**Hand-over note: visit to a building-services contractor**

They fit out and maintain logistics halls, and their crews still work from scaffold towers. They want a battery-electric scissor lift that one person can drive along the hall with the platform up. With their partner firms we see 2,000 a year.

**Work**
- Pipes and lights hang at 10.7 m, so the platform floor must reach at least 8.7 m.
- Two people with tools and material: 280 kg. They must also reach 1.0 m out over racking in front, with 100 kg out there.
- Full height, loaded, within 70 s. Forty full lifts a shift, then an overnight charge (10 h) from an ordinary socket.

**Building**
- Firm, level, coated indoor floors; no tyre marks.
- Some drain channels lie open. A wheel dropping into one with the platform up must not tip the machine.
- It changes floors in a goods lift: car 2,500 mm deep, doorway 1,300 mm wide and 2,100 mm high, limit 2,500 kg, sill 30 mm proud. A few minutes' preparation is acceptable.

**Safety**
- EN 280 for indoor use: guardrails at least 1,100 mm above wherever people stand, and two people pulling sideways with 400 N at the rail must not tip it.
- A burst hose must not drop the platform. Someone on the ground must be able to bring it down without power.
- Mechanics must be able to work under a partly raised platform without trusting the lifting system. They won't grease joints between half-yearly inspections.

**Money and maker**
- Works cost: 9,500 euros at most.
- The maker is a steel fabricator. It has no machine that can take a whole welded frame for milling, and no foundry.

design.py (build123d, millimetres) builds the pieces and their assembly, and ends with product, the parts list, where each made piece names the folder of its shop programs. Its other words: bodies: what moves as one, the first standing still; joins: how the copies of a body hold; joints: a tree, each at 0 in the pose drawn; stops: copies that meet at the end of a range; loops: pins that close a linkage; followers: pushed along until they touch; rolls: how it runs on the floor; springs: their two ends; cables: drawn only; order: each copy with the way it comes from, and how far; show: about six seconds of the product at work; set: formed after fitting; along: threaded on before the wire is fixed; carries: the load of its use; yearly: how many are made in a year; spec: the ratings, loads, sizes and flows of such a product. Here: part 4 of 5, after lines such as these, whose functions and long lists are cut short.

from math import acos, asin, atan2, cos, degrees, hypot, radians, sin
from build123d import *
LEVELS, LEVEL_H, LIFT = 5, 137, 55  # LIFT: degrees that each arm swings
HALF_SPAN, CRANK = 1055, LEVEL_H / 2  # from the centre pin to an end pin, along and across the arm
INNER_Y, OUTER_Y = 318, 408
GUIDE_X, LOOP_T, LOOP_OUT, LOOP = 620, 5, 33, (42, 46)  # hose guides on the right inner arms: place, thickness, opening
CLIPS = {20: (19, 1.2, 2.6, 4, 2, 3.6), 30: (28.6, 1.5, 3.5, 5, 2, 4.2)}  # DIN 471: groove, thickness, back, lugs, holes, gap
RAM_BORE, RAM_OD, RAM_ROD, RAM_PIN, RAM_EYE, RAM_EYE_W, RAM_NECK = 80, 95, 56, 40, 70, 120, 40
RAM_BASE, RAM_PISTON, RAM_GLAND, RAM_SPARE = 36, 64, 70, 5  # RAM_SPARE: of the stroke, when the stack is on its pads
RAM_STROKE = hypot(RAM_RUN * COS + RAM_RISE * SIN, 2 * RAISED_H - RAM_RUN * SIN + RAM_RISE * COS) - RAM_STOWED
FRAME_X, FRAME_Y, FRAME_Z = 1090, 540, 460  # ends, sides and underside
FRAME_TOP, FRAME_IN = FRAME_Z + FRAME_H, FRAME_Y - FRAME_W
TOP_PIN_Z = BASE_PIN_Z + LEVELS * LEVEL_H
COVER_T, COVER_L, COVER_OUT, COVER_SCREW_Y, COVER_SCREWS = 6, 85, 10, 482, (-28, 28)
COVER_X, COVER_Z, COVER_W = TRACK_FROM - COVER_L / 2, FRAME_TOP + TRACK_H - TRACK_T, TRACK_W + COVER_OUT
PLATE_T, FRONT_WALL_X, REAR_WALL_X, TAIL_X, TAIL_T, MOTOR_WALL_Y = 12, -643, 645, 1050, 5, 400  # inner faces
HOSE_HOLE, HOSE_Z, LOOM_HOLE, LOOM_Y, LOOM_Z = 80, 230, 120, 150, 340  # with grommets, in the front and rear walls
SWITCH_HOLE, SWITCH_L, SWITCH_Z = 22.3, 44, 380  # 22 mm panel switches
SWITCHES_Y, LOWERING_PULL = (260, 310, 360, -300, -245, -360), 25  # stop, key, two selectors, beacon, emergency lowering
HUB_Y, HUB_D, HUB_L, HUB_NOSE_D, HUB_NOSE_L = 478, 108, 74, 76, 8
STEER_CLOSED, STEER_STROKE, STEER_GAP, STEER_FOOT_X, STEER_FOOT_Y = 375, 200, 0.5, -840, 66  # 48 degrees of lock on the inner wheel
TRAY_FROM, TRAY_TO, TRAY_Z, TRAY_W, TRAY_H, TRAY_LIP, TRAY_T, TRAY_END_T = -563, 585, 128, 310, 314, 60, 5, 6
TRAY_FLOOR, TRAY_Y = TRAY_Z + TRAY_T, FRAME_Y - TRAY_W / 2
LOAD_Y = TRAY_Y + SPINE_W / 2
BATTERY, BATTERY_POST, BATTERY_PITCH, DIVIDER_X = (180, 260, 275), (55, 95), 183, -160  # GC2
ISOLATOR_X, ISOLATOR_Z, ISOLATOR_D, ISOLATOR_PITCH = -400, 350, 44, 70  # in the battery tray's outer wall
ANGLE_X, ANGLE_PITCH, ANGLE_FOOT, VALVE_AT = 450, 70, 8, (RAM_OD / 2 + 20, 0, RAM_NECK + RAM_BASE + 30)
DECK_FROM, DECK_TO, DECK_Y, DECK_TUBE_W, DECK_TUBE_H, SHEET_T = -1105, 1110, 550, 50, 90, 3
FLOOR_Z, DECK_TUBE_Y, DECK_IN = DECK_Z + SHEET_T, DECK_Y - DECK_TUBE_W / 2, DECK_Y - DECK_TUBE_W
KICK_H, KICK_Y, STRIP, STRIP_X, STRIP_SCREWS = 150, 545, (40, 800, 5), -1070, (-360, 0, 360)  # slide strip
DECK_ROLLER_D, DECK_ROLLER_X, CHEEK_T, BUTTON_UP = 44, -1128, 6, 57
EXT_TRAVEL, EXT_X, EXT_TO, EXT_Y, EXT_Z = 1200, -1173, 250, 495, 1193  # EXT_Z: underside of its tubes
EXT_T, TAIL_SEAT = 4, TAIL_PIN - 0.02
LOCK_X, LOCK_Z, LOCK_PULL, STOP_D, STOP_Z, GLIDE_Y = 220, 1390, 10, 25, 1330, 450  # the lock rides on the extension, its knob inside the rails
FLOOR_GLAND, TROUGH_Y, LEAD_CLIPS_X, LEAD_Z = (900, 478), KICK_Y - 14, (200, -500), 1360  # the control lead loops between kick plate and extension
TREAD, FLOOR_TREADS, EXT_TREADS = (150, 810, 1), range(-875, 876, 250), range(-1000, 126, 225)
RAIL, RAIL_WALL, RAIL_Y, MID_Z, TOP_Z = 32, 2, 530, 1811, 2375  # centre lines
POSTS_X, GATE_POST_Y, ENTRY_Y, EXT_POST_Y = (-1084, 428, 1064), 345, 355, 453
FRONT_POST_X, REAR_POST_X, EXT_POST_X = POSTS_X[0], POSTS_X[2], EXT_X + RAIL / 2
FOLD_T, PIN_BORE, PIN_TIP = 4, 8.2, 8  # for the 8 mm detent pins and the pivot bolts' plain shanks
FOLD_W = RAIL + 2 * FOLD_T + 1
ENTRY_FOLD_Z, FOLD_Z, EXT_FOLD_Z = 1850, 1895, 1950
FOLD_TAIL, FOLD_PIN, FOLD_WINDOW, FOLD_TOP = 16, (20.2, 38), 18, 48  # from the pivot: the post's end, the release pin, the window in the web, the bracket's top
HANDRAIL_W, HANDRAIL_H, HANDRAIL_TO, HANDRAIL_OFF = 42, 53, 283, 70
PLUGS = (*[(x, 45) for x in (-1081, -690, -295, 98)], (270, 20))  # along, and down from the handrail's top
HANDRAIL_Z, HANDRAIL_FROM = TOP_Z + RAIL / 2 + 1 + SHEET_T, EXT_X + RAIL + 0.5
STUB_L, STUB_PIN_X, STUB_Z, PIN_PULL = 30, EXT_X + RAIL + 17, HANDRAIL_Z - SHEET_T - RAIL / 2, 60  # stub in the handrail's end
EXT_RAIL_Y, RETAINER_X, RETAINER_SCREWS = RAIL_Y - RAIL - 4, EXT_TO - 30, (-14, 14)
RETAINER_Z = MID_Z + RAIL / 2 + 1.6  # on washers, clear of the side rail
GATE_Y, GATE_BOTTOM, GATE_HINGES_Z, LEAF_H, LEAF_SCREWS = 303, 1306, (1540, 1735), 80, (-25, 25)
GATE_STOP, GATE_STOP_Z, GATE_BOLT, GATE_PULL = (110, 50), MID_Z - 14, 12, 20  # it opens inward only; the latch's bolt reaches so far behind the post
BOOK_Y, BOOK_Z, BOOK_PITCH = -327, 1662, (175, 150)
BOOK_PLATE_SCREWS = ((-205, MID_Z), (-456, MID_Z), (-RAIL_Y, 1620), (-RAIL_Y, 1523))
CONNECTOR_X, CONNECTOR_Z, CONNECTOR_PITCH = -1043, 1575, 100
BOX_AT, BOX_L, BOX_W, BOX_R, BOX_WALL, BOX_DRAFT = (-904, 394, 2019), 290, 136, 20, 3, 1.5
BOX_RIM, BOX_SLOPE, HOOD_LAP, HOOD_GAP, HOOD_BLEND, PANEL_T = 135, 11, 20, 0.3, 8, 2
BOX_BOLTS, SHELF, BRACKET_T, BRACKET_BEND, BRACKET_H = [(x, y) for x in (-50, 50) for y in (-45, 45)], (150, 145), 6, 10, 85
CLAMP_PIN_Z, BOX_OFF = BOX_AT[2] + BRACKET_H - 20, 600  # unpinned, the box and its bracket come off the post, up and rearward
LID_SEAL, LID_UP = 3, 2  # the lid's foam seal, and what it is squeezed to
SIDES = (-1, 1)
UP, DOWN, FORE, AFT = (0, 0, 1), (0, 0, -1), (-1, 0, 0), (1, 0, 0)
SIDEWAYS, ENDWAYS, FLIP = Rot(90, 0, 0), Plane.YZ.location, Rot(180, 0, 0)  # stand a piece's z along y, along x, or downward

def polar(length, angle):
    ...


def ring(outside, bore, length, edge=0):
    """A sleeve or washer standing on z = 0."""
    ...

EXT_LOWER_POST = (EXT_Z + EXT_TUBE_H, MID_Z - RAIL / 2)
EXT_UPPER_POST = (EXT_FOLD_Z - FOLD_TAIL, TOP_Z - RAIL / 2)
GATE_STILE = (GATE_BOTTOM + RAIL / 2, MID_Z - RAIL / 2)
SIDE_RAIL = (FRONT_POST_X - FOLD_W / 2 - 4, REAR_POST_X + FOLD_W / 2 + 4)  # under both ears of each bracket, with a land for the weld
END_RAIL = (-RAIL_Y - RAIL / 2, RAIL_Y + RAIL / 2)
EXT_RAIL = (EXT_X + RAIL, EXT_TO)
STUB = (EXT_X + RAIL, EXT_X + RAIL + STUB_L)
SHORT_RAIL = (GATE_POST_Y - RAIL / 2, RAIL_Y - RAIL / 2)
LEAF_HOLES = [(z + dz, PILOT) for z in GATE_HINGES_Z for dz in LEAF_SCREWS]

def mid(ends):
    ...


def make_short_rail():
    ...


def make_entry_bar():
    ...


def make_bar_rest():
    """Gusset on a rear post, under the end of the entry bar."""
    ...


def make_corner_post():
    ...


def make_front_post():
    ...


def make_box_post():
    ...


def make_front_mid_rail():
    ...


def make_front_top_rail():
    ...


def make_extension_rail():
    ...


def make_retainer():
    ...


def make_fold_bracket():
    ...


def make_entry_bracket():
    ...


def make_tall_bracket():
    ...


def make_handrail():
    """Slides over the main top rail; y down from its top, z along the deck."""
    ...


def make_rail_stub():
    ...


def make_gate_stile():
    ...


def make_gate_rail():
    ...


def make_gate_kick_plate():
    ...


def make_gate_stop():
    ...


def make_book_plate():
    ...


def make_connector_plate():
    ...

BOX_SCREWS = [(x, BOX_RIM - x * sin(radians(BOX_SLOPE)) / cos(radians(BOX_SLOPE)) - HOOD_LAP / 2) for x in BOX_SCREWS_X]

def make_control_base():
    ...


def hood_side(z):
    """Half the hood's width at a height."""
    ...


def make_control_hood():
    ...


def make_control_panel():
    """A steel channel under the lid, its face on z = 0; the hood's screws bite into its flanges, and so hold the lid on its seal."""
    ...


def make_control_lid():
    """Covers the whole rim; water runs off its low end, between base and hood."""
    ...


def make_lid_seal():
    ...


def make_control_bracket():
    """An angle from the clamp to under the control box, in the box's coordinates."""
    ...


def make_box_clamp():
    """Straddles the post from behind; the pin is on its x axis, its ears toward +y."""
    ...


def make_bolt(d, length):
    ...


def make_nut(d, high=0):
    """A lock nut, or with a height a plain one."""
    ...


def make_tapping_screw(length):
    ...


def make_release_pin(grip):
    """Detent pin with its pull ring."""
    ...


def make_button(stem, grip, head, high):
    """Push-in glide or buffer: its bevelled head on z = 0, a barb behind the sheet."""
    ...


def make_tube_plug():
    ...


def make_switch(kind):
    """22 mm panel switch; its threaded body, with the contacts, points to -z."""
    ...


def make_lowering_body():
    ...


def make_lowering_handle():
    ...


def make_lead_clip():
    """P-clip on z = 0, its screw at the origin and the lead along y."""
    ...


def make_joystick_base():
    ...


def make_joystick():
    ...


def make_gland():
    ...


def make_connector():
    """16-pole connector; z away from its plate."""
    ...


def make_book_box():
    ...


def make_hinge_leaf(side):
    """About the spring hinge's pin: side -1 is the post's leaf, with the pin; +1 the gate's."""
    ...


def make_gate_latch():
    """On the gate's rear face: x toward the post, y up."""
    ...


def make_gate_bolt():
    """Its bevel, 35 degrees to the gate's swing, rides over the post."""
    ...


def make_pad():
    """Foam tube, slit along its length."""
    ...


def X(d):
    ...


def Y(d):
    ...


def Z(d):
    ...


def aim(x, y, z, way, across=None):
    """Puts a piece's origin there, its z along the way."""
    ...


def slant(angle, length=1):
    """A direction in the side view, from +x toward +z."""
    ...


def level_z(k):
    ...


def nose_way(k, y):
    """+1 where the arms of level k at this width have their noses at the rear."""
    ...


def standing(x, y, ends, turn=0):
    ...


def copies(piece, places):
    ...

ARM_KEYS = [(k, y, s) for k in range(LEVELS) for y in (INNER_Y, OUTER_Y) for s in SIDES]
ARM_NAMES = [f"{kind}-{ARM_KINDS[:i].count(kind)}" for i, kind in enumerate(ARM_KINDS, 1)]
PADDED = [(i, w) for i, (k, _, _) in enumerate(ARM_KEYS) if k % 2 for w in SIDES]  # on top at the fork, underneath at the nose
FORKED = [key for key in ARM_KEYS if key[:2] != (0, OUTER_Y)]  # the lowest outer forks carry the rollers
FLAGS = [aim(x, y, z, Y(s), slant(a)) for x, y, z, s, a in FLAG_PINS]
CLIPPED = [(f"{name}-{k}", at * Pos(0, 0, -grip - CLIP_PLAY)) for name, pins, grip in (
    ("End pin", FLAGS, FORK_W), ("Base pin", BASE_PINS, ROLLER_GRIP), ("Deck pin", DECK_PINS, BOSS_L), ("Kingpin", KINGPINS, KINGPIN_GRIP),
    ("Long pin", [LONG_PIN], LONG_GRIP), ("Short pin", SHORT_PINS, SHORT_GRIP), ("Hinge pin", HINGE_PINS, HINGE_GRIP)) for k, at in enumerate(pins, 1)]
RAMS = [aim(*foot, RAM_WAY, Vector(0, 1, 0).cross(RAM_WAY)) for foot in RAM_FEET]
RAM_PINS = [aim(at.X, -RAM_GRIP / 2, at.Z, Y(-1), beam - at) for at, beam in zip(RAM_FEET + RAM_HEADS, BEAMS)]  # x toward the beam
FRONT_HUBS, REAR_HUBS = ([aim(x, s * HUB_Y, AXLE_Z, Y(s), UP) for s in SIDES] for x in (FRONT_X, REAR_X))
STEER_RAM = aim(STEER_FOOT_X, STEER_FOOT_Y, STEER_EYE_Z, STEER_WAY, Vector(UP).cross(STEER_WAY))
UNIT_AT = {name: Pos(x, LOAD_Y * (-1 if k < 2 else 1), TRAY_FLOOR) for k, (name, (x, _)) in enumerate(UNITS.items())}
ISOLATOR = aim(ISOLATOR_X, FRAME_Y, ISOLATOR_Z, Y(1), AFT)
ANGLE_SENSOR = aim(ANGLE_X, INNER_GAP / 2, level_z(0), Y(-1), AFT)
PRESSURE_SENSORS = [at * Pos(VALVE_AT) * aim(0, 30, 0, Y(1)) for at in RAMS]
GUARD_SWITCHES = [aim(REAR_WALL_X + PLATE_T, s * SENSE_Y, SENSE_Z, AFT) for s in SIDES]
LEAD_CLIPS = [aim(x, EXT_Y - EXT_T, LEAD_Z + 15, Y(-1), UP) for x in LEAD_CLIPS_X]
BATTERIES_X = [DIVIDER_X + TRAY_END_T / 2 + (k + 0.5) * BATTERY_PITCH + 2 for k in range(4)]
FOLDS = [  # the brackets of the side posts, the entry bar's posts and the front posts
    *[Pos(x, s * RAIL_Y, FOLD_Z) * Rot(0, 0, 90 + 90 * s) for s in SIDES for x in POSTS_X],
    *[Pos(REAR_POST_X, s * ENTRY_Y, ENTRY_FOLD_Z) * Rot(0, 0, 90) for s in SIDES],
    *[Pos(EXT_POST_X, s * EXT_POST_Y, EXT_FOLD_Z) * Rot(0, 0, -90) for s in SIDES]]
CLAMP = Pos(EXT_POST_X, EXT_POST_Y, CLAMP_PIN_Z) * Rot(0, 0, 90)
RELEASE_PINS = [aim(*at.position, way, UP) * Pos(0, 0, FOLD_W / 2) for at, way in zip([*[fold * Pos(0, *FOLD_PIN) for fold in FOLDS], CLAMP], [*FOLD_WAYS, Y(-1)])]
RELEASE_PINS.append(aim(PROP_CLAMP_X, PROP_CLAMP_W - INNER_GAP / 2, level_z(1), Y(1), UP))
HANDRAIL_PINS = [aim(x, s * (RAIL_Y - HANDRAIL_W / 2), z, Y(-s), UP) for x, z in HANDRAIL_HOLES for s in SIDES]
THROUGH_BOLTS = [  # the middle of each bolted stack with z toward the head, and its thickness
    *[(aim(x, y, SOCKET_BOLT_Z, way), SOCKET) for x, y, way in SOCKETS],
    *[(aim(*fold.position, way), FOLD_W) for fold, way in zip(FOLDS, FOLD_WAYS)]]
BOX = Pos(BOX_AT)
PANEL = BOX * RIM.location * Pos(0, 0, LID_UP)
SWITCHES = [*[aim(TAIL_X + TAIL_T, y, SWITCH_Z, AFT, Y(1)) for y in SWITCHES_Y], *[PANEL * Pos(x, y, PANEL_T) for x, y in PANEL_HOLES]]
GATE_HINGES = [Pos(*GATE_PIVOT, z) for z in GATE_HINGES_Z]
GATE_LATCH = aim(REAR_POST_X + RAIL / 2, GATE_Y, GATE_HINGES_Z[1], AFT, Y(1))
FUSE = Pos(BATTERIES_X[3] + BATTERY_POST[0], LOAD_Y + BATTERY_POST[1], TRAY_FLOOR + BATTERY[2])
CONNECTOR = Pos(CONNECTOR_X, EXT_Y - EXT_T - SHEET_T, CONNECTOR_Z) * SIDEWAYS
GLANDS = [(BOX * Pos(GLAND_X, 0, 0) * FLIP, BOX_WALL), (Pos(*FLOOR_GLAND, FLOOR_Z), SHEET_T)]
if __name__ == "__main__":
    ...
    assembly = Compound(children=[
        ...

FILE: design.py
        *copies(make_short_rail(), [Pos(REAR_POST_X, s * mid(SHORT_RAIL), MID_Z) * SIDEWAYS for s in SIDES]),  # Short rail
        Pos(REAR_POST_X, 0, TOP_Z) * SIDEWAYS * make_entry_bar(),  # Entry bar-1
        Pos(REAR_POST_X, 0, TOP_Z) * SIDEWAYS * FLIP * make_pad(),  # Pad-1
        *copies(make_bar_rest(), [aim(REAR_POST_X, s * (RAIL_Y - RAIL / 2), TOP_Z - RAIL / 2, X(-s), Y(-s)) for s in SIDES]),  # Bar rest

        *copies(make_corner_post(), [standing(EXT_POST_X, s * RAIL_Y, EXT_LOWER_POST, 90 if s < 0 else -90) for s in SIDES]),  # Corner post
        standing(EXT_POST_X, -EXT_POST_Y, EXT_UPPER_POST) * make_front_post(),  # Front post-1
        standing(EXT_POST_X, EXT_POST_Y, EXT_UPPER_POST) * make_box_post(),  # Box post-1
        aim(EXT_POST_X, 0, MID_Z, Y(1), DOWN) * make_front_mid_rail(),  # Front mid rail-1
        Pos(EXT_POST_X, 0, TOP_Z) * SIDEWAYS * make_front_top_rail(),  # Front top rail-1
        *copies(make_extension_rail(), [Pos(mid(EXT_RAIL), s * EXT_RAIL_Y, MID_Z) * ENDWAYS for s in SIDES]),  # Extension rail
        *copies(make_retainer(), [Pos(RETAINER_X, s * EXT_RAIL_Y, RETAINER_Z + SHEET_T / 2) * Rot(0, 0, 90 - 90 * s) for s in SIDES]),  # Retainer
        *copies(ring(12, 6.4, 1.6), [Pos(RETAINER_X + x, s * EXT_RAIL_Y, MID_Z + RAIL / 2) for s in SIDES for x in RETAINER_SCREWS]),  # Retainer washer
        *copies(make_fold_bracket(), FOLDS[:6]),  # Fold bracket
        *copies(make_entry_bracket(), FOLDS[6:8]),  # Entry bracket
        *copies(make_tall_bracket(), FOLDS[8:]),  # Tall bracket
        *copies(make_release_pin(FOLD_W), RELEASE_PINS),  # Release pin
        *copies(make_bolt(8, 60), [at * Pos(0, 0, thick / 2) for at, thick in THROUGH_BOLTS]),  # Rail bolt
        *copies(make_nut(8), [at * Pos(0, 0, -thick / 2) * FLIP for at, thick in THROUGH_BOLTS]),  # Rail nut
        *copies(make_rail_stub(), [aim(mid(STUB), s * RAIL_Y, STUB_Z, AFT, UP) for s in SIDES]),  # Rail stub
        *copies(make_handrail(), [aim(HANDRAIL_FROM, s * RAIL_Y, HANDRAIL_Z, AFT, Y(-1)) for s in SIDES]),  # Handrail
        *copies(make_release_pin(HANDRAIL_W), HANDRAIL_PINS),  # Handrail pin
        *copies(make_button(6, SHEET_T, 14, 1.5), [aim(x, s * RAIL_Y + w * (HANDRAIL_W / 2 - SHEET_T), HANDRAIL_Z - down, Y(-w))
                                                   for s in SIDES for w in SIDES for x, down in PLUGS]),  # Rail glide
        *copies(make_tube_plug(), [*[aim(SIDE_RAIL[1], s * RAIL_Y, z, AFT, UP) for z in (MID_Z, TOP_Z) for s in SIDES],
                                   *[aim(EXT_POST_X, s * END_RAIL[1], z, Y(s), UP) for z in (MID_Z, TOP_Z) for s in SIDES]]),  # Tube plug
        *copies(make_gate_stile(), [standing(REAR_POST_X, s * GATE_Y, GATE_STILE, -90 * s) for s in SIDES]),  # Gate stile
        *copies(make_gate_rail(), [Pos(REAR_POST_X, 0, z) * SIDEWAYS for z in (GATE_BOTTOM, MID_Z)]),  # Gate rail
        Pos(REAR_POST_X + (RAIL + SHEET_T) / 2, 0, FLOOR_Z + KICK_H / 2 + 5) * ENDWAYS * make_gate_kick_plate(),  # Gate kick plate-1
        Pos(REAR_POST_X - (RAIL + CHEEK_T) / 2, GATE_Y, GATE_STOP_Z) * ENDWAYS * make_gate_stop(),  # Gate stop-1
        *copies(make_hinge_leaf(-1), GATE_HINGES),  # Post leaf
        *copies(make_hinge_leaf(1), GATE_HINGES),  # Gate leaf
        GATE_LATCH * make_gate_latch(),  # Gate latch-1
        GATE_LATCH * make_gate_bolt(),  # Gate bolt-1
        Pos(EXT_X - SHEET_T / 2, 0, 0) * ENDWAYS * make_book_plate(),  # Book plate-1
        Pos(EXT_X, BOOK_Y, BOOK_Z) * ENDWAYS * make_book_box(),  # Book box-1
        *copies(make_tapping_screw(13), [
            *[aim(REAR_POST_X - RAIL / 2 - 3, -y, z, FORE) for y in (GATE_POST_Y, GATE_Y) for z, _ in LEAF_HOLES],
            *[aim(EXT_X - SHEET_T, y, z, FORE) for y, z in BOOK_PLATE_SCREWS],
            *[aim(EXT_X - SHEET_T, BOOK_Y + a * BOOK_PITCH[0] / 2, BOOK_Z + b * BOOK_PITCH[1] / 2, FORE) for a in SIDES for b in SIDES],
            *[Pos(RETAINER_X + x, s * EXT_RAIL_Y, RETAINER_Z + SHEET_T) for s in SIDES for x in RETAINER_SCREWS],
            *[GATE_LATCH * Pos(0, z, SHEET_T) for z in LEAF_SCREWS]]),  # Tapping screw
        *copies(make_lead_clip(), LEAD_CLIPS),  # Lead clip
        *copies(make_nut(6), [at * Pos(0, 0, -EXT_T) * FLIP for at in LEAD_CLIPS]),  # Clip nut
        Pos(CONNECTOR_X, EXT_Y - EXT_T - SHEET_T / 2, CONNECTOR_Z) * SIDEWAYS * make_connector_plate(),  # Connector plate-1
        CONNECTOR * make_connector(),  # Connector-1

        CLAMP * make_box_clamp(),  # Box clamp-1
        BOX * make_control_bracket(),  # Control bracket-1
        BOX * make_control_base(),  # Control base-1
        BOX * make_control_hood(),  # Control hood-1
        PANEL * make_control_panel(),  # Control panel-1
        PANEL * Pos(0, 0, PANEL_T / 2) * make_control_lid(),  # Control lid-1
        PANEL * Pos(0, 0, -LID_SEAL / 2) * make_lid_seal(),  # Lid seal-1
        *copies(make_tapping_screw(19), [BOX * aim(x, s * hood_side(z - 5), z, Y(s)) for s in SIDES for x, z in BOX_SCREWS]),  # Hood screw
        *copies(make_bolt(6, 16), [*[Pos(COVER_X + x, s * COVER_SCREW_Y, COVER_Z + COVER_T) for s in SIDES for x in COVER_SCREWS],
                                   *[aim(CONNECTOR_X, EXT_Y - EXT_T, CONNECTOR_Z + s * CONNECTOR_PITCH / 2, Y(1)) for s in SIDES],
                                   *[at * Pos(s * pitch / 2, 0, ANGLE_FOOT) for at, pitch in ((ISOLATOR, ISOLATOR_PITCH), (ANGLE_SENSOR, ANGLE_PITCH)) for s in SIDES],
                                   *[at * Pos(0, 0, 2) for at in LEAD_CLIPS]]),  # Small bolt
        *copies(make_bolt(6, 20), [BOX * Pos(x, y, -BRACKET_T) * FLIP for x, y in BOX_BOLTS]),  # Box bolt
        *copies(ring(12, 6.4, 1.6), [BOX * Pos(x, y, BOX_WALL) for x, y in BOX_BOLTS]),  # Box washer
        *copies(make_nut(6), [BOX * Pos(x, y, BOX_WALL + 1.6) for x, y in BOX_BOLTS]),  # Box nut
        *copies(make_gland(), [at for at, _ in GLANDS]),  # Gland
        *copies(make_nut(20, 6), [at * Pos(0, 0, -wall) * FLIP for at, wall in GLANDS]),  # Gland nut
        *copies(make_switch("stop"), [SWITCHES[0], SWITCHES[6]]),  # Emergency stop
        SWITCHES[1] * make_switch("key"),  # Key switch-1
        *copies(make_switch("lever"), [SWITCHES[2], SWITCHES[3], SWITCHES[7]]),  # Selector
        SWITCHES[4] * make_switch("beacon"),  # Beacon-1
        SWITCHES[5] * make_lowering_body(),  # Lowering body-1
        SWITCHES[5] * make_lowering_handle(),  # Lowering handle-1
        SWITCHES[9] * make_switch("button"),  # Horn button-1

        *copies(make_nut(22, 6), [at * Pos(0, 0, -(TAIL_T if k < len(SWITCHES_Y) else 2 * PANEL_T)) * FLIP for k, at in enumerate(SWITCHES)]),  # Switch nut
        SWITCHES[8] * make_joystick_base(),  # Joystick base-1
        SWITCHES[8] * make_joystick(),  # Joystick-1
    ])

# ---------------------------------------------------------------- the order of assembly, with the joins that it makes
joins = []  # screws in tapped holes go in with threadlocker, which is not listed


def n(piece, *numbers):
    return [f"{piece}-{k}" for k in numbers or (1,)]


def put(parts, *way, **held):
    """A step: parts come in along the way, given from their place outward, and each is joined to the copies named."""
    joins.extend([part, other, how] for how, others in held.items() for part in parts for other in others)
    if len(way) == 1:
        return {"put": parts, "from": list(Vector(way[0]).normalized()), "travel": Vector(way[0]).length}
    return {"put": parts, "path": [list(move) for move in way]} if way else {"put": parts}


def group(name, steps, *way):
    return [{"group": name, "steps": steps}, put(["@" + name], *way)]


def members(steps):
    return [part for step in steps for part in (members(step["steps"]) if "group" in step else step["put"]) if part[0] != "@"]

def far(at, way, length):
    """A direction of a placed piece, in the product's frame."""
    return tuple(((at * Pos(way)).position - at.position) * length)


def clip(pin, *way):
    k, at = next((k, at) for k, (name, at) in enumerate(CLIPPED, 1) if name == pin)
    return put(n("Circlip", k), *(way or [far(at, DOWN, 30)]))


def flag_pin(k, *way):
    out = far(FLAGS[k - 1], UP, 110)
    steps = [put(n("End pin", k)), put(n("Flag", k), out, weld=n("End pin", k)), put(n("Peg", k), out, press=n("Flag", k))]
    return [*group(f"pin {k}", steps, out, *way), clip(f"End pin-{k}")]


def through_bolt(k, *way):
    return [put(n("Rail bolt", k), far(THROUGH_BOLTS[k - 1][0], UP, 65), *way), put(n("Rail nut", k), far(THROUGH_BOLTS[k - 1][0], DOWN, 22))]


def bushes(bush, seat, i, first):
    """One from each end of the seat; the first from this side."""
    return [put(n(bush, 2 * i - m), Y(first * way * 40), press=n(seat, i)) for m, way in ((1, 1), (0, -1))]


def switch(head, k):
    return [put(head, far(SWITCHES[k - 1], UP, 60)), put(n("Switch nut", k), far(SWITCHES[k - 1], DOWN, 50))]


PAIRS = tuple(enumerate(SIDES, 1))  # the copy's number and its side
HAND = {-1: "Left", 1: "Right"}
TUBES = {s: n(f"{HAND[s]} side tube") for s in SIDES}
BOTH = TUBES[-1] + TUBES[1]
chassis = [
    put(TUBES[-1]), put(n("Front tube") + n("Cross tube", 1, 2), Z(100), weld=TUBES[-1]),
    put(TUBES[1], Y(100), weld=n("Front tube") + n("Cross tube", 1, 2)),
    put(n("Front wall") + n("Rear wall"), Z(-100), weld=BOTH),
    put(n("Axle post", 1, 2), Z(-100), weld=n("Front tube")), put(n("Axle plate"), Z(-400), weld=n("Front tube") + n("Axle post", 1, 2)),
    put(n("Steering anchor"), X(60), weld=n("Axle plate")), put(n("Boss pad", 1, 2), Z(60), weld=n("Cross tube", 2)),
    *[step for j, s in PAIRS for step in (
        put(n("Axle lug", 2 * j - 1, 2 * j), Y(s * 100), weld=n("Axle post", j)),
        put(n("Axle web", j), Z(-400), weld=n("Axle post", j) + n("Front wall")),
        put(n("Wing", j), Z(-150), weld=n("Front wall")), put(n("Striker", j), X(-100), weld=n("Front wall")),
        put(n("Wall lug", 2 * j - 1, 2 * j) + n("Push guide", j) + n("Foot guide", j), X(-100), weld=n("Rear wall")),
        put(n("Boss", 20 + j), Z(60), weld=n("Boss pad", j)), put(n("Runway", j), Z(80), weld=TUBES[s]),
        put(n("Motor wall", j), Z(-400), weld=TUBES[s] + n("Rear wall")),
        put(n("Tie-down", j, j + 2) + n("Weight bar", 2 * j - 1, 2 * j), Z(-50), weld=TUBES[s]),
        put(n("Track", j) + n("Track block", j), Z(80), weld=TUBES[s]))],
    put(n("Tail plate"), Z(-400), weld=n("Motor wall", 1, 2) + n("Cross tube", 2)),
    put(n("Ladder stile", 1, 2), X(200), weld=n("Tail plate")), put(n("Ladder step", 1, 2, 3), X(150), weld=n("Ladder stile", 1, 2)),
    *bushes("End bush", "Boss", 21, -1), *bushes("End bush", "Boss", 22, -1),
    put(n("Front grommet"), X(40), snap=n("Front wall")), put(n("Rear grommet", 1, 2), X(-40), snap=n("Rear wall")),
    put(n("Counterweight", 1, 2), Z(150)), put(n("Weight bolt", 1, 2, 3, 4), Z(100)), put(n("Bumper", 1, 2, 3, 4), Z(50)),
    *switch(n("Emergency stop"), 1), *switch(n("Key switch"), 2), *switch(n("Selector"), 3), *switch(n("Selector", 2), 4),
    *switch(n("Beacon"), 5), *switch(n("Lowering body") + n("Lowering handle"), 6), put(n("Guard switch", 1, 2), X(40))]
bodies, order = {"chassis": members(chassis)}, [*chassis]


def build(body, steps):
    """Adds steps to the order, and their copies to a body."""
    order.extend(steps)
    bodies.setdefault(body, []).extend(members(steps))


def fold_pins(body, *numbers):
    for k in numbers:
        build(body, through_bolt(k + 6))
        build(f"release pin {k}", [put(n("Release pin", k), far(RELEASE_PINS[k - 1], UP, PIN_PULL))])


def wheel(k, hub, out):
    return [put(hub), put(n("Wheel disc", k), out, weld=hub), put(n("Rim", k), out, weld=n("Wheel disc", k)), put(n("Tyre band", k) + n("Tyre", k), out)]


def carried(body, parts):
    """Moves copies that went in with another body's group to their own."""
    for own in bodies.values():
        own[:] = [part for part in own if part not in parts]
    bodies.setdefault(body, []).extend(parts)


carried("lowering handle", n("Lowering handle"))
joins += [[f"Tyre band-{k}", f"Rim-{k}", "press"] for k in range(1, 5)]
for j, s in PAIRS:  # steering knuckles
    knuckle = n("Knuckle", j)
    build(f"knuckle {j}", group(f"knuckle {j}", [
        put(knuckle), put(n("Spindle", j), Y(s * 50), weld=knuckle), put(n("Steering arm", j), X(50), weld=knuckle),
        put(n("Long bush", 2 * j + 3), Z(-40), press=knuckle), put(n("Long bush", 2 * j + 4), Z(40), press=knuckle)], Y(s * 200)))
    build("chassis", [put(n("Thrust washer", j), Y(s * 100)), put(n("Kingpin", j), Z(170), Y(s * 200)), clip(f"Kingpin-{j}")])
build("steering barrel", [put(n("Steering barrel") + n("Steering rod"), X(70), Z(-300))])
carried("steering rod", n("Steering rod"))
build("chassis", [put(n("Short pin", 2), Z(70), X(70), Z(-400)), put(n("Washer", 7), Z(-50)), clip("Short pin-2")])
build("tie rod", group("tie rod", [put(n("Tie rod")), put(n("Long bush", 9, 10), Z(40), press=n("Tie rod"))], Z(-250)))
build("knuckle 1", [put(n("Long pin"), Z(100), Y(-200)), put(n("Washer", 5), Z(-50)), clip("Long pin-1")])
build("knuckle 2", [put(n("Short pin"), Z(70), Y(200)), put(n("Washer", 6), Z(-50)), clip("Short pin-1")])

for j, s in PAIRS:  # wheels
    out, hub = Y(s * 200), n("Front hub", j)
    build(f"front wheel {j}", group(f"front wheel {j}", [
        *wheel(j, hub, out), put(n("Bearing cup", 2 * j - 1) + n("Bearing cone", 2 * j - 1), Y(-s * 60)),
        put(n("Bearing cup", 2 * j) + n("Bearing cone", 2 * j), out), put(n("Hub seal", j), Y(-s * 60), press=hub)], out))
    joins += [[cup, hub[0], "press"] for cup in n("Bearing cup", 2 * j - 1, 2 * j)]
    carried(f"knuckle {j}", n("Bearing cone", 2 * j - 1, 2 * j))
    build(f"knuckle {j}", [put(n("Washer", j), out), put(n("Castle nut", j), out), put(n("Split pin", j), Z(60))])
    build(f"front wheel {j}", [put(n("Hub cap", j), out, press=hub)])
    build("chassis", [put(n("Wheel motor", j) + n("Motor shaft", j), Y(-s * 172), Z(-320)), put(n("Motor bolt", *range(4 * j - 3, 4 * j + 1)), out)])
    carried(f"rear wheel {j}", n("Motor shaft", j))
    build(f"rear wheel {j}", [put(n("Key", j), Z(30), out), *group(f"rear wheel {j}", wheel(j + 2, n("Rear hub", j), out), out),
                              put(n("Washer", j + 2), out), put(n("Wheel nut", j), out)])

for j, s in PAIRS:  # pothole guards and trays
    build("chassis", [put(n("Guard spring", j), X(-100))])
    build(f"push rod {j}", [put(n("Spring seat", j), X(-100)), *group(f"push rod {j}", [put(n("Push rod", j)), put(n("Push foot", j), Y(-s * 50), weld=n("Push rod", j))], Z(-500)),
                            put(n("Seat pin", j), Y(-s * 150), Z(-400), press=n("Push rod", j)), put(n("Jam nut", j), Z(50)), put(n("Tappet bolt", j), Z(50))])
    build(f"guard {j}", [*group(f"guard {j}", [put(n("Guard bar", j)), put(n("Guard ear", j) + n("Guard lever", j), Z(-50), weld=n("Guard bar", j))], Z(-150)),
                         put(n("Guard pivot", 2 * j - 1), X(-42), Z(-150), press=n("Guard ear", j)), put(n("Guard pivot", 2 * j), X(36), Z(-150), press=n("Guard lever", j)),
                         put(n("Lever pin", j), X(-40), Z(-100), press=n("Guard lever", j))])
    tray, latch = n("Hydraulic tray" if s < 0 else "Battery tray"), n(f"{HAND[s]} latch case") + n(f"{HAND[s]} latch hook")
    load = [put(n("Power unit") + n("Valve block"), Z(350)), put(n("Pump bolt", 1, 2, 3, 4) + n("Short bolt", 1, 2), Z(350))] if s < 0 else [
        put(n("Controller") + n("Charger"), Z(350)), put(n("Short bolt", 3, 4, 5, 6), Z(350)), put(n("Battery", 1, 2, 3, 4), Z(350), rests=tray),
        put(n("Hold-down"), Z(100)), put(n("Hold-down bolt"), X(-30)), put(n("Hold-down bolt", 2), X(30)),
        put(n("Isolator"), Y(80)), put(n("Small bolt", 7, 8), Y(40)), put(n("Fuse"), Z(60), clamp=n("Battery", 4))]
    build(f"tray {j}", group(f"tray {j}", [
        put(tray), put(n("Tray spine", j), Z(350), weld=tray), put(n("Tray end", *((1, 2) if s < 0 else (3, 4, 5))), Z(350), weld=tray + n("Tray spine", j)),
        put(n("Tray lug", 2 * j - 1, 2 * j), X(50), weld=n("Tray end", 2 * j)),
        put(latch, X(-50)), put(n("Short bolt", 2 * j + 5, 2 * j + 6), X(40)), *load], Z(12), X(-20), Y(s * 400)))
    carried(f"latch {j}", latch[1:])
    build("chassis", [put(n("Thrust washer", 2 * j + 1, 2 * j + 2), Y(s * 80)), put(n("Hinge pin", 2 * j - 1, 2 * j), Z(52), Y(s * 80)),
                      clip(f"Hinge pin-{2 * j - 1}", Z(-8), Y(s * 80)), clip(f"Hinge pin-{2 * j}")])


CROSS_TUBES = [  # of each inner frame, with the lugs on them
    {"Foot beam-1": n("Long lug", 1, 2), "Spreader-1": []}, {"Brace-1": n("Prop lug", 1, 2), "Spreader-2": []}, {"Foot beam-2": n("Foot lug", 1, 2), "Head beam-1": n("Head lug", 1, 2)},
    {"Brace-2": [], "Spreader-3": []}, {"Brace-3": [], "Head beam-2": n("Head lug", 3, 4)}]


def scissor_frame(k, y):
    """Welds two arms to their cross tubes, then presses the bushes and pads in."""
    w, first, steps = nose_way(k, y), ARM_KEYS.index((k, y, -1)) + 1, []
    for i, s in enumerate(SIDES, first):
        arm = [ARM_NAMES[i - 1]]
        steps.append([put(arm), put(n("Sleeve", i), Y(s * 90), weld=arm), put(n("Fork", i), X(-w * 60), weld=arm), put(n("Nose", i), X(w * 60), weld=arm),
                      put(n("Boss", i), X(w * 60), weld=n("Nose", i)), put(n("Nose strap", i), X(-w * 20), Z(60), weld=arm + n("Nose", i) + n("Boss", i))])
    if y == OUTER_Y:
        cross, ends = {f"Strut-{k + 1}": []}, n("Fork", first, first + 1)
    else:
        cross, ends = CROSS_TUBES[k], ARM_NAMES[first - 1:first + 1]
        steps[1].append(put(n("Hose guide", 2 * k + 1, 2 * k + 2), Y(-80), weld=ends[1:]))
        if k == 1:
            steps[0].append(put(n("Prop clamp"), Y(80), weld=ends[:1]))
    joins.extend([tube, ends[1], "weld"] for tube in cross)
    return [*steps[0], put(list(cross), Y(100), weld=ends[:1]), *[put([lug], Y(700), weld=[tube]) for tube, lugs in cross.items() for lug in lugs],
            *group(f"arm {first + 1}", steps[1], Y(100)),
            *[step for i, s in enumerate(SIDES, first) for step in (*bushes("End bush", "Boss", i, -w), *bushes("Centre bush", "Sleeve", i, -s if y == OUTER_Y else s))],
            *[put(n("Stack pad", p), Z(-40 * end), snap=[ARM_NAMES[i]]) for p, (i, end) in enumerate(PADDED, 1) if i + 1 in (first, first + 1)]]


def ram_pin(m):
    """The lowest goes in from under the chassis."""
    away = far(RAM_PINS[m - 1], FORE, 100), Z(-400 if m == 1 else 400)
    return [put(n("Ram pin", m), Y(-175), away[1]), put(n("Keeper", m), far(RAM_PINS[m - 1], AFT, 12), Y(-30), *away), put(n("Short bolt", 13 + 2 * m, 14 + 2 * m), Y(-40), *away)]


def roller(k, *way):
    return group(f"roller {k}", [put(n("Track roller", k)), put(n("Long bush", k), Y(40), press=n("Track roller", k))], *way)


for k in range(LEVELS):  # the stack, level by level
    inner, outer = scissor_frame(k, INNER_Y), group(f"outer {k + 1}", scissor_frame(k, OUTER_Y), Z(-250))
    for j, s in PAIRS:
        c = 2 * k + j
        outer += [put(n("Centre shim", c), Z(100)), put(n("Centre washer", 2 * c - 1), Y(s * 50)), put(n("Centre pin", c), Y(s * 200)),
                  put(n("Centre washer", 2 * c), Y(-s * 50)), put(n("Centre circlip", c), Y(-s * 50))]
        if k == 0:
            outer += [put(n("Fork spacer", j), Z(-60)), *roller(j, Y(s * 50)), put(n("Base pin", j), Y(s * 120)), clip(f"Base pin-{j}")]
    if k == 0:
        inner += [put(n("Angle sensor"), Y(-40)), put(n("Small bolt", 9, 10), Y(-40))]
    if k == 1:
        outer += [*group("prop", [put(n("Prop")), put(n("Prop saddle"), X(-50), weld=n("Prop"))], Z(-200)),
                  put(n("Short pin", 3), Y(80)), clip("Short pin-3", Y(-15), Z(100)), put(n("Release pin", 12), Y(PIN_PULL))]
    bodies[f"inner {k + 1}"], bodies[f"outer {k + 1}"] = members(inner), members(outer)
    order += group(f"level {k + 1}", inner + outer, Z(400))
    for p, (level, y, s) in enumerate(FORKED, 1):
        if level == k:
            build(f"{'inner' if y == INNER_Y else 'outer'} {k + 1}", flag_pin(p))
    if k in (2, 4):
        build(f"inner {k + 1}", ram_pin(2 + k // 2))
    if k in (0, 2):
        m = 1 + k // 2
        build(f"barrel {m}", group(f"cylinder {m}", [put(n("Lift barrel", m) + n("Lift rod", m)), put(n("Pressure sensor", m), Y(30))], Z(600)))
        carried(f"rod {m}", n("Lift rod", m))
        build(f"inner {k + 1}", ram_pin(m))
carried("inner 2", n("Short pin", 3) + n("Circlip", [name for name, _ in CLIPPED].index("Short pin-3") + 1))
carried("prop", n("Prop") + n("Prop saddle"))
carried("release pin 12", n("Release pin", 12))
build("chassis", [step for j, s in PAIRS for step in (put(n("Track cover", j), Y(s * 80)), put(n("Small bolt", 2 * j - 1, 2 * j), Z(40)))])

floor, tubes = n("Floor"), n("Deck tube", 1, 2)
build("deck", group("deck", [
    put(floor), put(tubes, Z(-100), weld=floor), put(n("Nose bar") + n("Deck rib", 1, 2), Z(-100), weld=floor + tubes),
    put(n("Deck end"), X(50), weld=floor + tubes), put(n("Slideway", 1, 2), Z(-100), weld=floor + n("Nose bar") + n("Deck rib")),
    put(n("Deck ear", 1, 2, 3, 4), Z(-100), weld=n("Deck end")), put(n("Socket", *range(1, 7)), Z(100), weld=floor),
    *[step for j, s in PAIRS for step in (
        put(n("Roller cheek", 2 * j - 1, 2 * j), X(-80), weld=n("Deck tube", j)), put(n("Kick plate", j), Y(s * 50), weld=floor + n("Socket", 2 * j - 1, 2 * j)),
        put(n("Rear kick plate", j), X(80), weld=n("Socket", 2 * j, 4 + j)), put(n("Lanyard anchor", j), Z(100), weld=n("Socket", 2 * j - 1)))],
    put(n("Cable guard"), Z(100), weld=n("Kick plate")),
    *[put(n("Side glide", k), Y(15 if k % 2 else -15), X(-60), snap=n("Roller cheek", k)) for k in range(1, 5)],
    put(n("Tread", *range(1, len(FLOOR_TREADS) + 1)), Z(30), glue=floor),
    put(n("Slide strip"), Z(30)), put(n("Strip screw", 1, 2, 3), Z(30)), put(n("Strip nut", 1, 2, 3), Z(-80)), put(n("Gland", 2), Z(40)), put(n("Gland nut", 2), Z(-40)),
    *roller(3, Y(-50), Z(-100)), *roller(4, Y(50), Z(-100))], Z(300)))
for j, s in PAIRS:
    carried("inner 5", n("Track roller", j + 2) + n("Long bush", j + 2))
    build("inner 5", [put(n("Deck pin", j), Y(s * 100), Z(-50), X(-250)), clip(f"Deck pin-{j}", Z(-50), X(-250))])
    build("deck", [*flag_pin(18 + j, Y(-s * 100), Z(-120), X(250)), put(n("Deck roller", j), X(-80)), *flag_pin(20 + j)])

for j, s in PAIRS:  # side rails
    mid_rail, top_rail, gate_post = n("Side rail", j), n("Side rail", j + 2), n("Hinge post") if s < 0 else n("Lower post", 5)
    build("deck", [*group(f"lower rails {j}", [
        put(mid_rail), put(n("Lower post", 2 * j - 1, 2 * j), Z(-50), weld=mid_rail), put(n("Short rail", j), Y(-s * 50), weld=mid_rail),
        put(gate_post, Z(-50), weld=n("Short rail", j)), put(n("Fold bracket", 3 * j - 2, 3 * j - 1, 3 * j), Z(50), weld=mid_rail),
        put(n("Entry bracket", j), Z(50), weld=n("Short rail", j)), put(n("Tube plug", j), X(30), press=mid_rail)], Z(250)),
        *through_bolt(2 * j - 1, Y(-s * 60)), *through_bolt(2 * j), *through_bolt(4 + j)])
    build(f"side rails {j}", group(f"side rails {j}", [
        put(top_rail), put(n("Upper post", 3 * j - 2, 3 * j - 1, 3 * j), Z(-50), weld=top_rail),
        put(n("Bar rest", j), Y(-s * 50), weld=n("Upper post", 3 * j)), put(n("Tube plug", j + 2), X(30), press=top_rail)], Z(150)))
    fold_pins("deck", 3 * j - 2, 3 * j - 1, 3 * j)
joins.append(["Pad-1", "Entry bar-1", "glue"])
build("entry bar", group("entry bar", [put(n("Entry bar")), put(n("Entry post", 1, 2), Z(-50), weld=n("Entry bar")), {"put": n("Pad"), "in_place": "opened"}], Z(150)))
fold_pins("deck", 7, 8)
stiles = n("Gate stile", 1, 2)
build("gate", group("gate", [put(n("Gate rail")), put(stiles, Z(50), weld=n("Gate rail")), put(n("Gate rail", 2), Z(50), weld=stiles),
                             put(n("Gate kick plate"), X(50), weld=stiles), put(n("Gate stop"), X(-50), weld=n("Gate rail", 2))], X(-100)))
build("deck", [*[put(n("Post leaf", k) + n("Gate leaf", k), X(-50)) for k in (1, 2)], put(n("Tapping screw", *range(1, 9)), X(-40))])
carried("gate", n("Gate leaf", 1, 2) + n("Tapping screw", 5, 6, 7, 8))
build("gate", [put(n("Gate latch") + n("Gate bolt"), X(60)), put(n("Tapping screw", 21, 22), X(40))])
carried("gate bolt", n("Gate bolt"))

toe, front_rail, ext = n("Toe board"), n("Front mid rail"), n("Extension deck")
build("extension", [*group("extension", [
    put(toe), put(ext + n("Extension tube", 1, 2), X(50), weld=toe), *[put(n("Corner post", j), Z(50), weld=toe + n("Extension tube", j)) for j, s in PAIRS],
    put(front_rail, Z(50), weld=n("Corner post", 1, 2)), put(n("Extension rail", 1, 2), X(50), weld=front_rail),
    put(n("Tall bracket", 1, 2), Z(50), weld=front_rail), put(n("Connector plate"), Y(-50), weld=ext),
    *[put(n("Tail fork", j), X(50), weld=n("Extension tube", j)) for j, s in PAIRS],
    *[step for j, s in PAIRS for step in (put(n("Tail roller", j), Z(60)), put(n("Tail pin", j), Y(s * 60), press=n("Tail fork", j)),
                                          put(n("Tube plug", 4 + j), Y(s * 30), press=front_rail))],
    put(n("Tread", *[len(FLOOR_TREADS) + k + 1 for k in range(len(EXT_TREADS))]), Z(30), glue=ext), put(n("Lead clip", 1, 2), Y(-40)),
    put(n("Small bolt", 11, 12), Y(-40)), put(n("Clip nut", 1, 2), Y(30)),
    put(n("Floor glide", 1, 2), Z(-30), snap=ext), put(n("Connector"), Y(-50)), put(n("Small bolt", 5, 6), Y(40)),
    put(n("Book plate"), X(-30)), put(n("Book box"), X(50)), put(n("Tapping screw", *range(9, 17)), X(-40))], X(-2200)),
    *[step for j, s in PAIRS for step in (put(n("Travel stop", j, j + 2), Z(200)), put(n("Short bolt", 10 + j, 12 + j), Y(-s * 40)),
                                          put(n("Retainer washer", 2 * j - 1, 2 * j), Z(30)), put(n("Retainer", j), Z(30)), put(n("Tapping screw", 15 + 2 * j, 16 + 2 * j), Z(40)))]])
top = n("Front top rail")
build("front rails", group("front rails", [
    put(top), put(n("Front post") + n("Box post"), Z(-50), weld=top), put(n("Rail stub", 1, 2), X(50), weld=top),
    *[put(n("Tube plug", 6 + j), Y(s * 30), press=top) for j, s in PAIRS]], Z(150)))
fold_pins("extension", 9, 10)
for j, s in PAIRS:
    glides = [put(n("Rail glide", *range(5 * k + 1, 5 * k + 6)), Y(-10 if k % 2 else 10), Z(-50), snap=n("Handrail", j)) for k in (2 * j - 2, 2 * j - 1)]
    build(f"handrail {j}", group(f"handrail {j}", [put(n("Handrail", j)), *glides], Z(100)))
    for k in (j, j + 2):
        build(f"handrail pin {k}", [put(n("Handrail pin", k), Y(-s * PIN_PULL))])
build("control box", group("control box", [
    put(n("Control bracket")), put(n("Box clamp"), Y(-50), weld=n("Control bracket")), put(n("Control base"), Z(100)), put(n("Box bolt", 1, 2, 3, 4), Z(-40)),
    put(n("Box washer", 1, 2, 3, 4), Z(200)), put(n("Box nut", 1, 2, 3, 4), Z(200)), put(n("Gland"), Z(-40)), put(n("Gland nut"), Z(200)),
    *group("control panel", [put(n("Control lid")), put(n("Lid seal"), Z(-30), glue=n("Control lid")), put(n("Control panel"), Z(-50)), *switch(n("Joystick base") + n("Joystick"), 9),
                             *switch(n("Emergency stop", 2), 7), *switch(n("Selector", 3), 8), *switch(n("Horn button"), 10)], Z(150)),
    put(n("Control hood"), Z(300)), put(n("Hood screw", 1, 2), Y(-40)), put(n("Hood screw", 3, 4), Y(40))], slant(45, BOX_OFF)))
build("release pin 11", [put(n("Release pin", 11), Y(-PIN_PULL))])
carried("joystick", n("Joystick"))
build("extension", [put(n("Lock nut"), Y(-15), Z(200)), put(n("Lock body") + n("Lock pin"), Y(100))])
carried("lock", n("Lock pin"))


# ---------------------------------------------------------------- cables and hoses, through points (body, x, y, z); only the control box's lead is in sight
def run(d, finish, *through):
    at = [Vector(*point[1:]) for point in through]
    ways = [(b - a).normalized() for a, b in zip(at[:1] + at[:-1], at[1:] + at[-1:])]
    return {"d": d, "finish": f"{finish} rubber", "through": [[point[0], list(a), list(way)] for point, a, way in zip(through, at, ways)]}


def on(body, place, *points):
    return [(body, *(place * Pos(point)).position) for point in points]


def port(name, x, y, z):
    """Up from a terminal or port of a unit, and inboard over the tray's lip."""
    x, y, z = (UNIT_AT[name] * Pos(x, y, z)).position
    tray, inboard = ("tray 1", -CORRIDOR) if y < 0 else ("tray 2", CORRIDOR)
    return [(tray, x, y, z), (tray, x, y, z + 40), (tray, x + 20, inboard, z + 60)]


def post(k, pole):
    return "tray 2", BATTERIES_X[k] + pole * BATTERY_POST[0], LOAD_Y + pole * BATTERY_POST[1], TRAY_FLOOR + BATTERY[2]


def climb(levels, y, z):
    """Up through the frame, then along each inner frame from its forks to its noses: under one cross tube, through both guides, over the other."""
    way = (-930, -CRANK), (-760, -CRANK), (-GUIDE_X, z), (-GUIDE_X + 80, z), (GUIDE_X - 80, z), (GUIDE_X, z), (760, CRANK), (930, CRANK)
    return [("chassis", 850, y, FRAME_TOP + 12),
            *[(f"inner {k + 1}", nose_way(k, INNER_Y) * x, y - 60 * (k % 2 and abs(x) > 900), level_z(k) + up) for k in range(levels) for x, up in way]]

def to_valve(m, y, z, across):
    """Up the stack to a lift cylinder's frame, and down the cylinder's side to its holding valve."""
    return *climb(2 * m + 1, y, z)[:-4], *on(f"barrel {m + 1}", RAMS[m], (0, 90 + across, 700), (RAM_OD / 2 + 25, across, 260), (RAM_OD / 2 + 25, across, VALVE_AT[2] + 40))


def tail(y, z):
    """From beside the tray's hinge through the rear wall."""
    return [("chassis", REAR_WALL_X - 70, y, z), ("chassis", REAR_WALL_X + 80, y, z)]


CORRIDOR = FRAME_Y - TRAY_W - 30  # just inboard of the trays
TO_HINGE = ("tray 2", TRAY_TO - 100, CORRIDOR, 340)
TO_STACK = ("chassis", 540, CORRIDOR, 400), ("chassis", REAR_WALL_X, CORRIDOR, FRAME_TOP - 25)
cables = [
    *[run(12, "black", post(k, 1), post(k + 1, -1)) for k in range(3)],
    run(12, "black", post(0, -1), (*post(0, -1)[:3], 430), ("tray 2", -330, post(0, -1)[2], 430), *port("Controller", 40, -20, 140)[1::-1]),

    run(12, "red", *on("tray 2", FUSE, (0, -44, 12), (0, -44, 24)), ("tray 2", -300, LOAD_Y + 50, 430), *on("tray 2", ISOLATOR, (30, 0, -90), (13, 0, -58))),
    run(12, "red", *on("tray 2", ISOLATOR, (-13, 0, -58), (-20, 0, -90)), *port("Controller", 40, 20, 140)[1::-1]),
    *[run(5, colour, *port("Charger", -70, y, 130)[:2], *port("Controller", 20, y / 2, 140)[1::-1]) for y, colour in ((-20, "black"), (20, "red"))],
    *[run(12, colour, *port("Controller", x, -70, 80), ("tray 2", TRAY_TO - 100, CORRIDOR, 300 + x), ("chassis", TRAY_TO, 0, 300 + x),
          ("tray 1", TRAY_TO - 100, -CORRIDOR, 300 + x), *port("Power unit", x - 260, 0, 170)[::-1]) for x, colour in ((-50, "black"), (-20, "red"))],
    run(10, "grey", *port("Controller", -50, 0, 80), TO_HINGE, ("chassis", TRAY_TO, 0, 340), *port("Valve block", -35, 80, 150)[::-1]),
    *[run(6, "grey", *port("Controller", -60, 20 + 15 * k, 80), TO_HINGE, *tail(LOOM_Y, LOOM_Z + 10 + 8 * k), *on("chassis", at, Z(-130), Z(-SWITCH_L))) for k, at in enumerate(SWITCHES[:5])],
    *[run(5, "grey", *port("Controller", -10, 15 * s - 30, 80), TO_HINGE, *tail(LOOM_Y - 20 + 5 * s, LOOM_Z), ("chassis", 735, s * 280, 300), *on("chassis", at, Z(65), Z(32)))
      for s, at in zip(SIDES, GUARD_SWITCHES)],
    run(5, "grey", *port("Controller", -10, 0, 80), TO_HINGE, *TO_STACK, *climb(1, 272, 0)[:-4], *on("inner 1", ANGLE_SENSOR, (ANGLE_PITCH / 2 - 12, 0, 14))),
    run(12, "grey", *port("Controller", -25, 40, 80), TO_HINGE, *TO_STACK, *climb(LEVELS, 248, 14)[:-2], (f"inner {LEVELS}", -780, 190, TOP_PIN_Z - 30),
        *[("deck", x, y, TOP_PIN_Z + z) for x, y, z in ((-400, 190, -20), (600, 190, -20), (700, 260, 12))], *on("deck", GLANDS[1][0], (-60, -30, -22), Z(-12), Z(30), (-40, 30, 70)),
        *[("deck", x, TROUGH_Y, FLOOR_Z + z) for x, z in ((760, 8), (680, 8), (-250, 8), (-330, 8), (-400, 65))],  # a loop that the extension draws out
        ("extension", EXT_TO - 15, TROUGH_Y, LEAD_Z + 30), ("extension", EXT_TO + 35, EXT_Y + 10, LEAD_Z + 15), *[point for at in LEAD_CLIPS for point in on("extension", at, (-15, 0, 9))],
        *on("extension", CONNECTOR, (120, -200, 23), (0, -130, 23), (0, -CONNECTOR_PITCH / 2 - 15, 23))),
    run(12, "black", *on("extension", CONNECTOR, (190, 0, 23), (270, 10, 35), (230, 130, 70), (70, 260, 90)), *on("control box", GLANDS[0][0], Z(100), Z(30), Z(-12))),
    *[run(5, "grey", *on("control box", GLANDS[0][0], Z(-12), Z(-30)), *on("control box", at, Z(-SWITCH_L - 20), Z(-SWITCH_L))) for at in SWITCHES[6:]],
    *[run(20, "black", *port("Power unit", x, y, z)[:2], *port("Valve block", 0, y, 100)[1::-1]) for x, y, z in ((-80, -30, 170), (300, 30, 250))],  # pressure and return
    *[cable for m, at in enumerate(PRESSURE_SENSORS) for cable in (
        run(12, "black", *port("Valve block", 35, 80 - 25 * m, 150), *TO_STACK, *to_valve(m, 248, -14 + 14 * m, -15)),
        run(6, "grey", *port("Controller", -25, 60 + 15 * m, 80), TO_HINGE, *TO_STACK, *to_valve(m, 259, -14 + 8 * m, 15)),  # two cores to the holding valve's coil
        run(5, "grey", *port("Controller", -10, 60 + 15 * m, 80), TO_HINGE, *TO_STACK, *to_valve(m, 266, -14 + 8 * m, 25)[:-2], *on(f"barrel {m + 1}", at, Z(70), Z(32))),
        run(6, "red", *on("chassis", SWITCHES[5], Z(-SWITCH_L), Z(-130)), ("chassis", 800, 0, 440), *to_valve(m, 259, 4 + 8 * m, 0)))],  # pull cable: opens the valve without power
    *[run(12, "black", *port("Valve block", -35, y, 150), ("chassis", 300, y, HOSE_Z), ("chassis", FRONT_WALL_X + 80, y, HOSE_Z), ("chassis", FRONT_WALL_X - 25, y, HOSE_Z),
          *on("steering barrel", STEER_RAM, (75, 0, z), (35, 0, z))) for y, z in ((15, 46), (-15, 74 + STEER_STROKE))],
    *[run(d, "black", *port("Valve block", 35, 20 * s + y - 40, 150), *tail(s * LOOM_Y + y, z), *on("chassis", hub, *[(r, y, MOTOR_WALL_Y - HUB_Y - back) for r in (130, 52)]))
      for s, hub in zip(SIDES, REAR_HUBS) for d, y, z, back in ((16, -18, 320, 100), (16, 18, 320, 100), (10, 0, 300, 60))]]  # forward, reverse and brake release


# ---------------------------------------------------------------- the product
def made(material, finish, names):
    return {name: {"folder": name.lower().replace(" ", "_").replace("-", "_"), "material": material, "finish": finish} for name in names.split(", ")}


def bought(what, material, finish, grams, *threads):
    """Threads: (male, diameter, pitch, from, to)."""
    return {"bought": what, "material": material, "finish": finish, "grams": grams,
            "threads": [dict(zip(("male", "d", "pitch", "from", "to"), thread)) for thread in threads]}


def circlip(d, grams):
    floor, thick = CLIPS[d][:2]
    return {**bought(f"shaft circlip DIN 471 {d} x {thick}, groove {floor} x {thick + 0.1:g}", "spring steel", "blackened spring steel", grams), "flexible": True}


def hinge(name, on, moves, at, axis, **more):
    return {"name": name, "type": "hinge", "on": on, "moves": moves, "at": list(at), "axis": list(axis), **more}


def slide(name, on, moves, at, axis, ends, **more):
    return {**hinge(name, on, moves, at, axis, **more), "type": "slide", "range": ends}


def loop(a, b, at, axis, **more):
    return {"between": [a, b], "at": list(at), "axis": list(axis), **more}


def end_pin(k, y):
    """Where the fork of level k stands."""
    return -nose_way(k, y) * HALF_SPAN, 0, level_z(k) - CRANK


def unpinned(*numbers):
    return {f"release pin {k}": RELEASE for k in numbers}


def fold_to(inward, up, radius=0):
    """The angle at which a folding post meets a corner whose centre is so far from its pivot."""
    return degrees(atan2(inward, up) - asin((RAIL / 2 + radius) / hypot(inward, up)))


CORNER = 2 * RAIL_WALL
ENTRY_FOLD = fold_to(RAIL / 2 - CORNER, MID_Z + RAIL / 2 - CORNER - ENTRY_FOLD_Z, CORNER)
SIDE_FOLD = fold_to(RAIL_Y - ENTRY_Y - FOLD_W / 2, ENTRY_FOLD_Z + FOLD_TOP - FOLD_Z)
FRONT_FOLD = degrees(acos((FOLD_Z + polar(TOP_Z - FOLD_Z, SIDE_FOLD)[0] + RAIL + 2.5 - EXT_FOLD_Z) / (TOP_Z - EXT_FOLD_Z)))  # on the sides' top rails, corner to corner
RELEASE, HANDRAIL_RELEASE = (grip + PIN_TIP - SHEET_T for grip in (FOLD_W, HANDRAIL_W))  # a pin's tip is then in the near wall
CLEARED = {"fold entry": ENTRY_FOLD, **unpinned(11), "control box": BOX_OFF,
           **{f"handrail pin {k}": HANDRAIL_RELEASE for k in range(1, 5)}, **{f"handrail {j}": HANDRAIL_OFF for j, _ in PAIRS}}
ORANGE, ZINC, ACROSS = "#f05023 paint", "zinc steel", Y(1)
BUSH = "mild steel strip with sintered bronze and PTFE lining", "tin-plated steel"
LIFT_RAM = f"single-acting hydraulic actuator with breather, bore {RAM_BORE}, rod {RAM_ROD}, stroke {RAM_STROKE + RAM_SPARE:.0f}, {RAM_PIN} mm eyes with dry composite bushes, 210 bar, with 24 V load-holding brake valve and its pull override"
STEER_CYLINDER = f"double-acting hydraulic steering cylinder, bore 40, rod 25, stroke {STEER_STROKE}, 20 mm eyes with dry composite bushes, 180 bar"
MOTOR = "hydraulic wheel motor 350 cm3 with spring brake, 35 mm keyed shaft, taper 1:10"
SPRING_HINGE, BEARING, JOYSTICK = "self-closing spring hinge 80 mm, 5 N m when shut", "tapered wheel bearing 30 x 62 x 17.25", "joystick, one axis, spring centred, with enable trigger and steering rocker"
SLAM_LATCH = f"sprung slam latch with knob, bolt 12 x 20, travel {GATE_PULL}, spring 5 to 10 N"
PLUNGER = f"sprung index plunger with rest position, long body M20 x 1.5, pin 10, travel {LOCK_PULL}"  # pulled and turned, it stays out while the extension is pushed
LOWERING = f"spring-return T-handle for two pull cables, 22 mm body, travel {LOWERING_PULL}"
TYRE = "solid press-on tyre 16 x 5 x 12 on a steel band, non-marking, 1500 kg"
PANEL_THREAD = True, 22, 1.5, Z(0), Z(-SWITCH_L)
BRAKE_FACE = MOTOR_WALL_Y - HUB_Y

product = {
    "name": "Electric scissor lift",
    "yearly": 2000,
    "pieces": {
        **made("structural steel S355", ORANGE,
               "Arm, Base arm, Middle arm, Top arm, Fork, Nose, Nose strap, Boss, Sleeve, Strut, Brace, Spreader, Foot beam, Head beam, Long lug, Foot lug, Head lug, "
               "Prop, Prop lug, Runway, Tray spine, Foot guide, Entry post, Entry bracket, "
               "Left side tube, Right side tube, Front tube, Cross tube, Tie-down, Axle plate, Axle post, Axle lug, Steering anchor, Motor wall, "
               "Knuckle, Spindle, Steering arm, Tie rod, Rear hub, Tray end, Tray lug, Wall lug, Guard bar, Guard ear, Guard lever, "
               "Deck tube, Nose bar, Deck rib, Slideway, Extension tube, Lanyard anchor, Socket, Fold bracket, Tall bracket, Control bracket, Box clamp, "
               "Lower post, Hinge post, Upper post, Side rail, Short rail, Entry bar, Corner post, Front post, Box post, Front mid rail, Front top rail, Extension rail, Rail stub, Gate stile, Gate rail"),
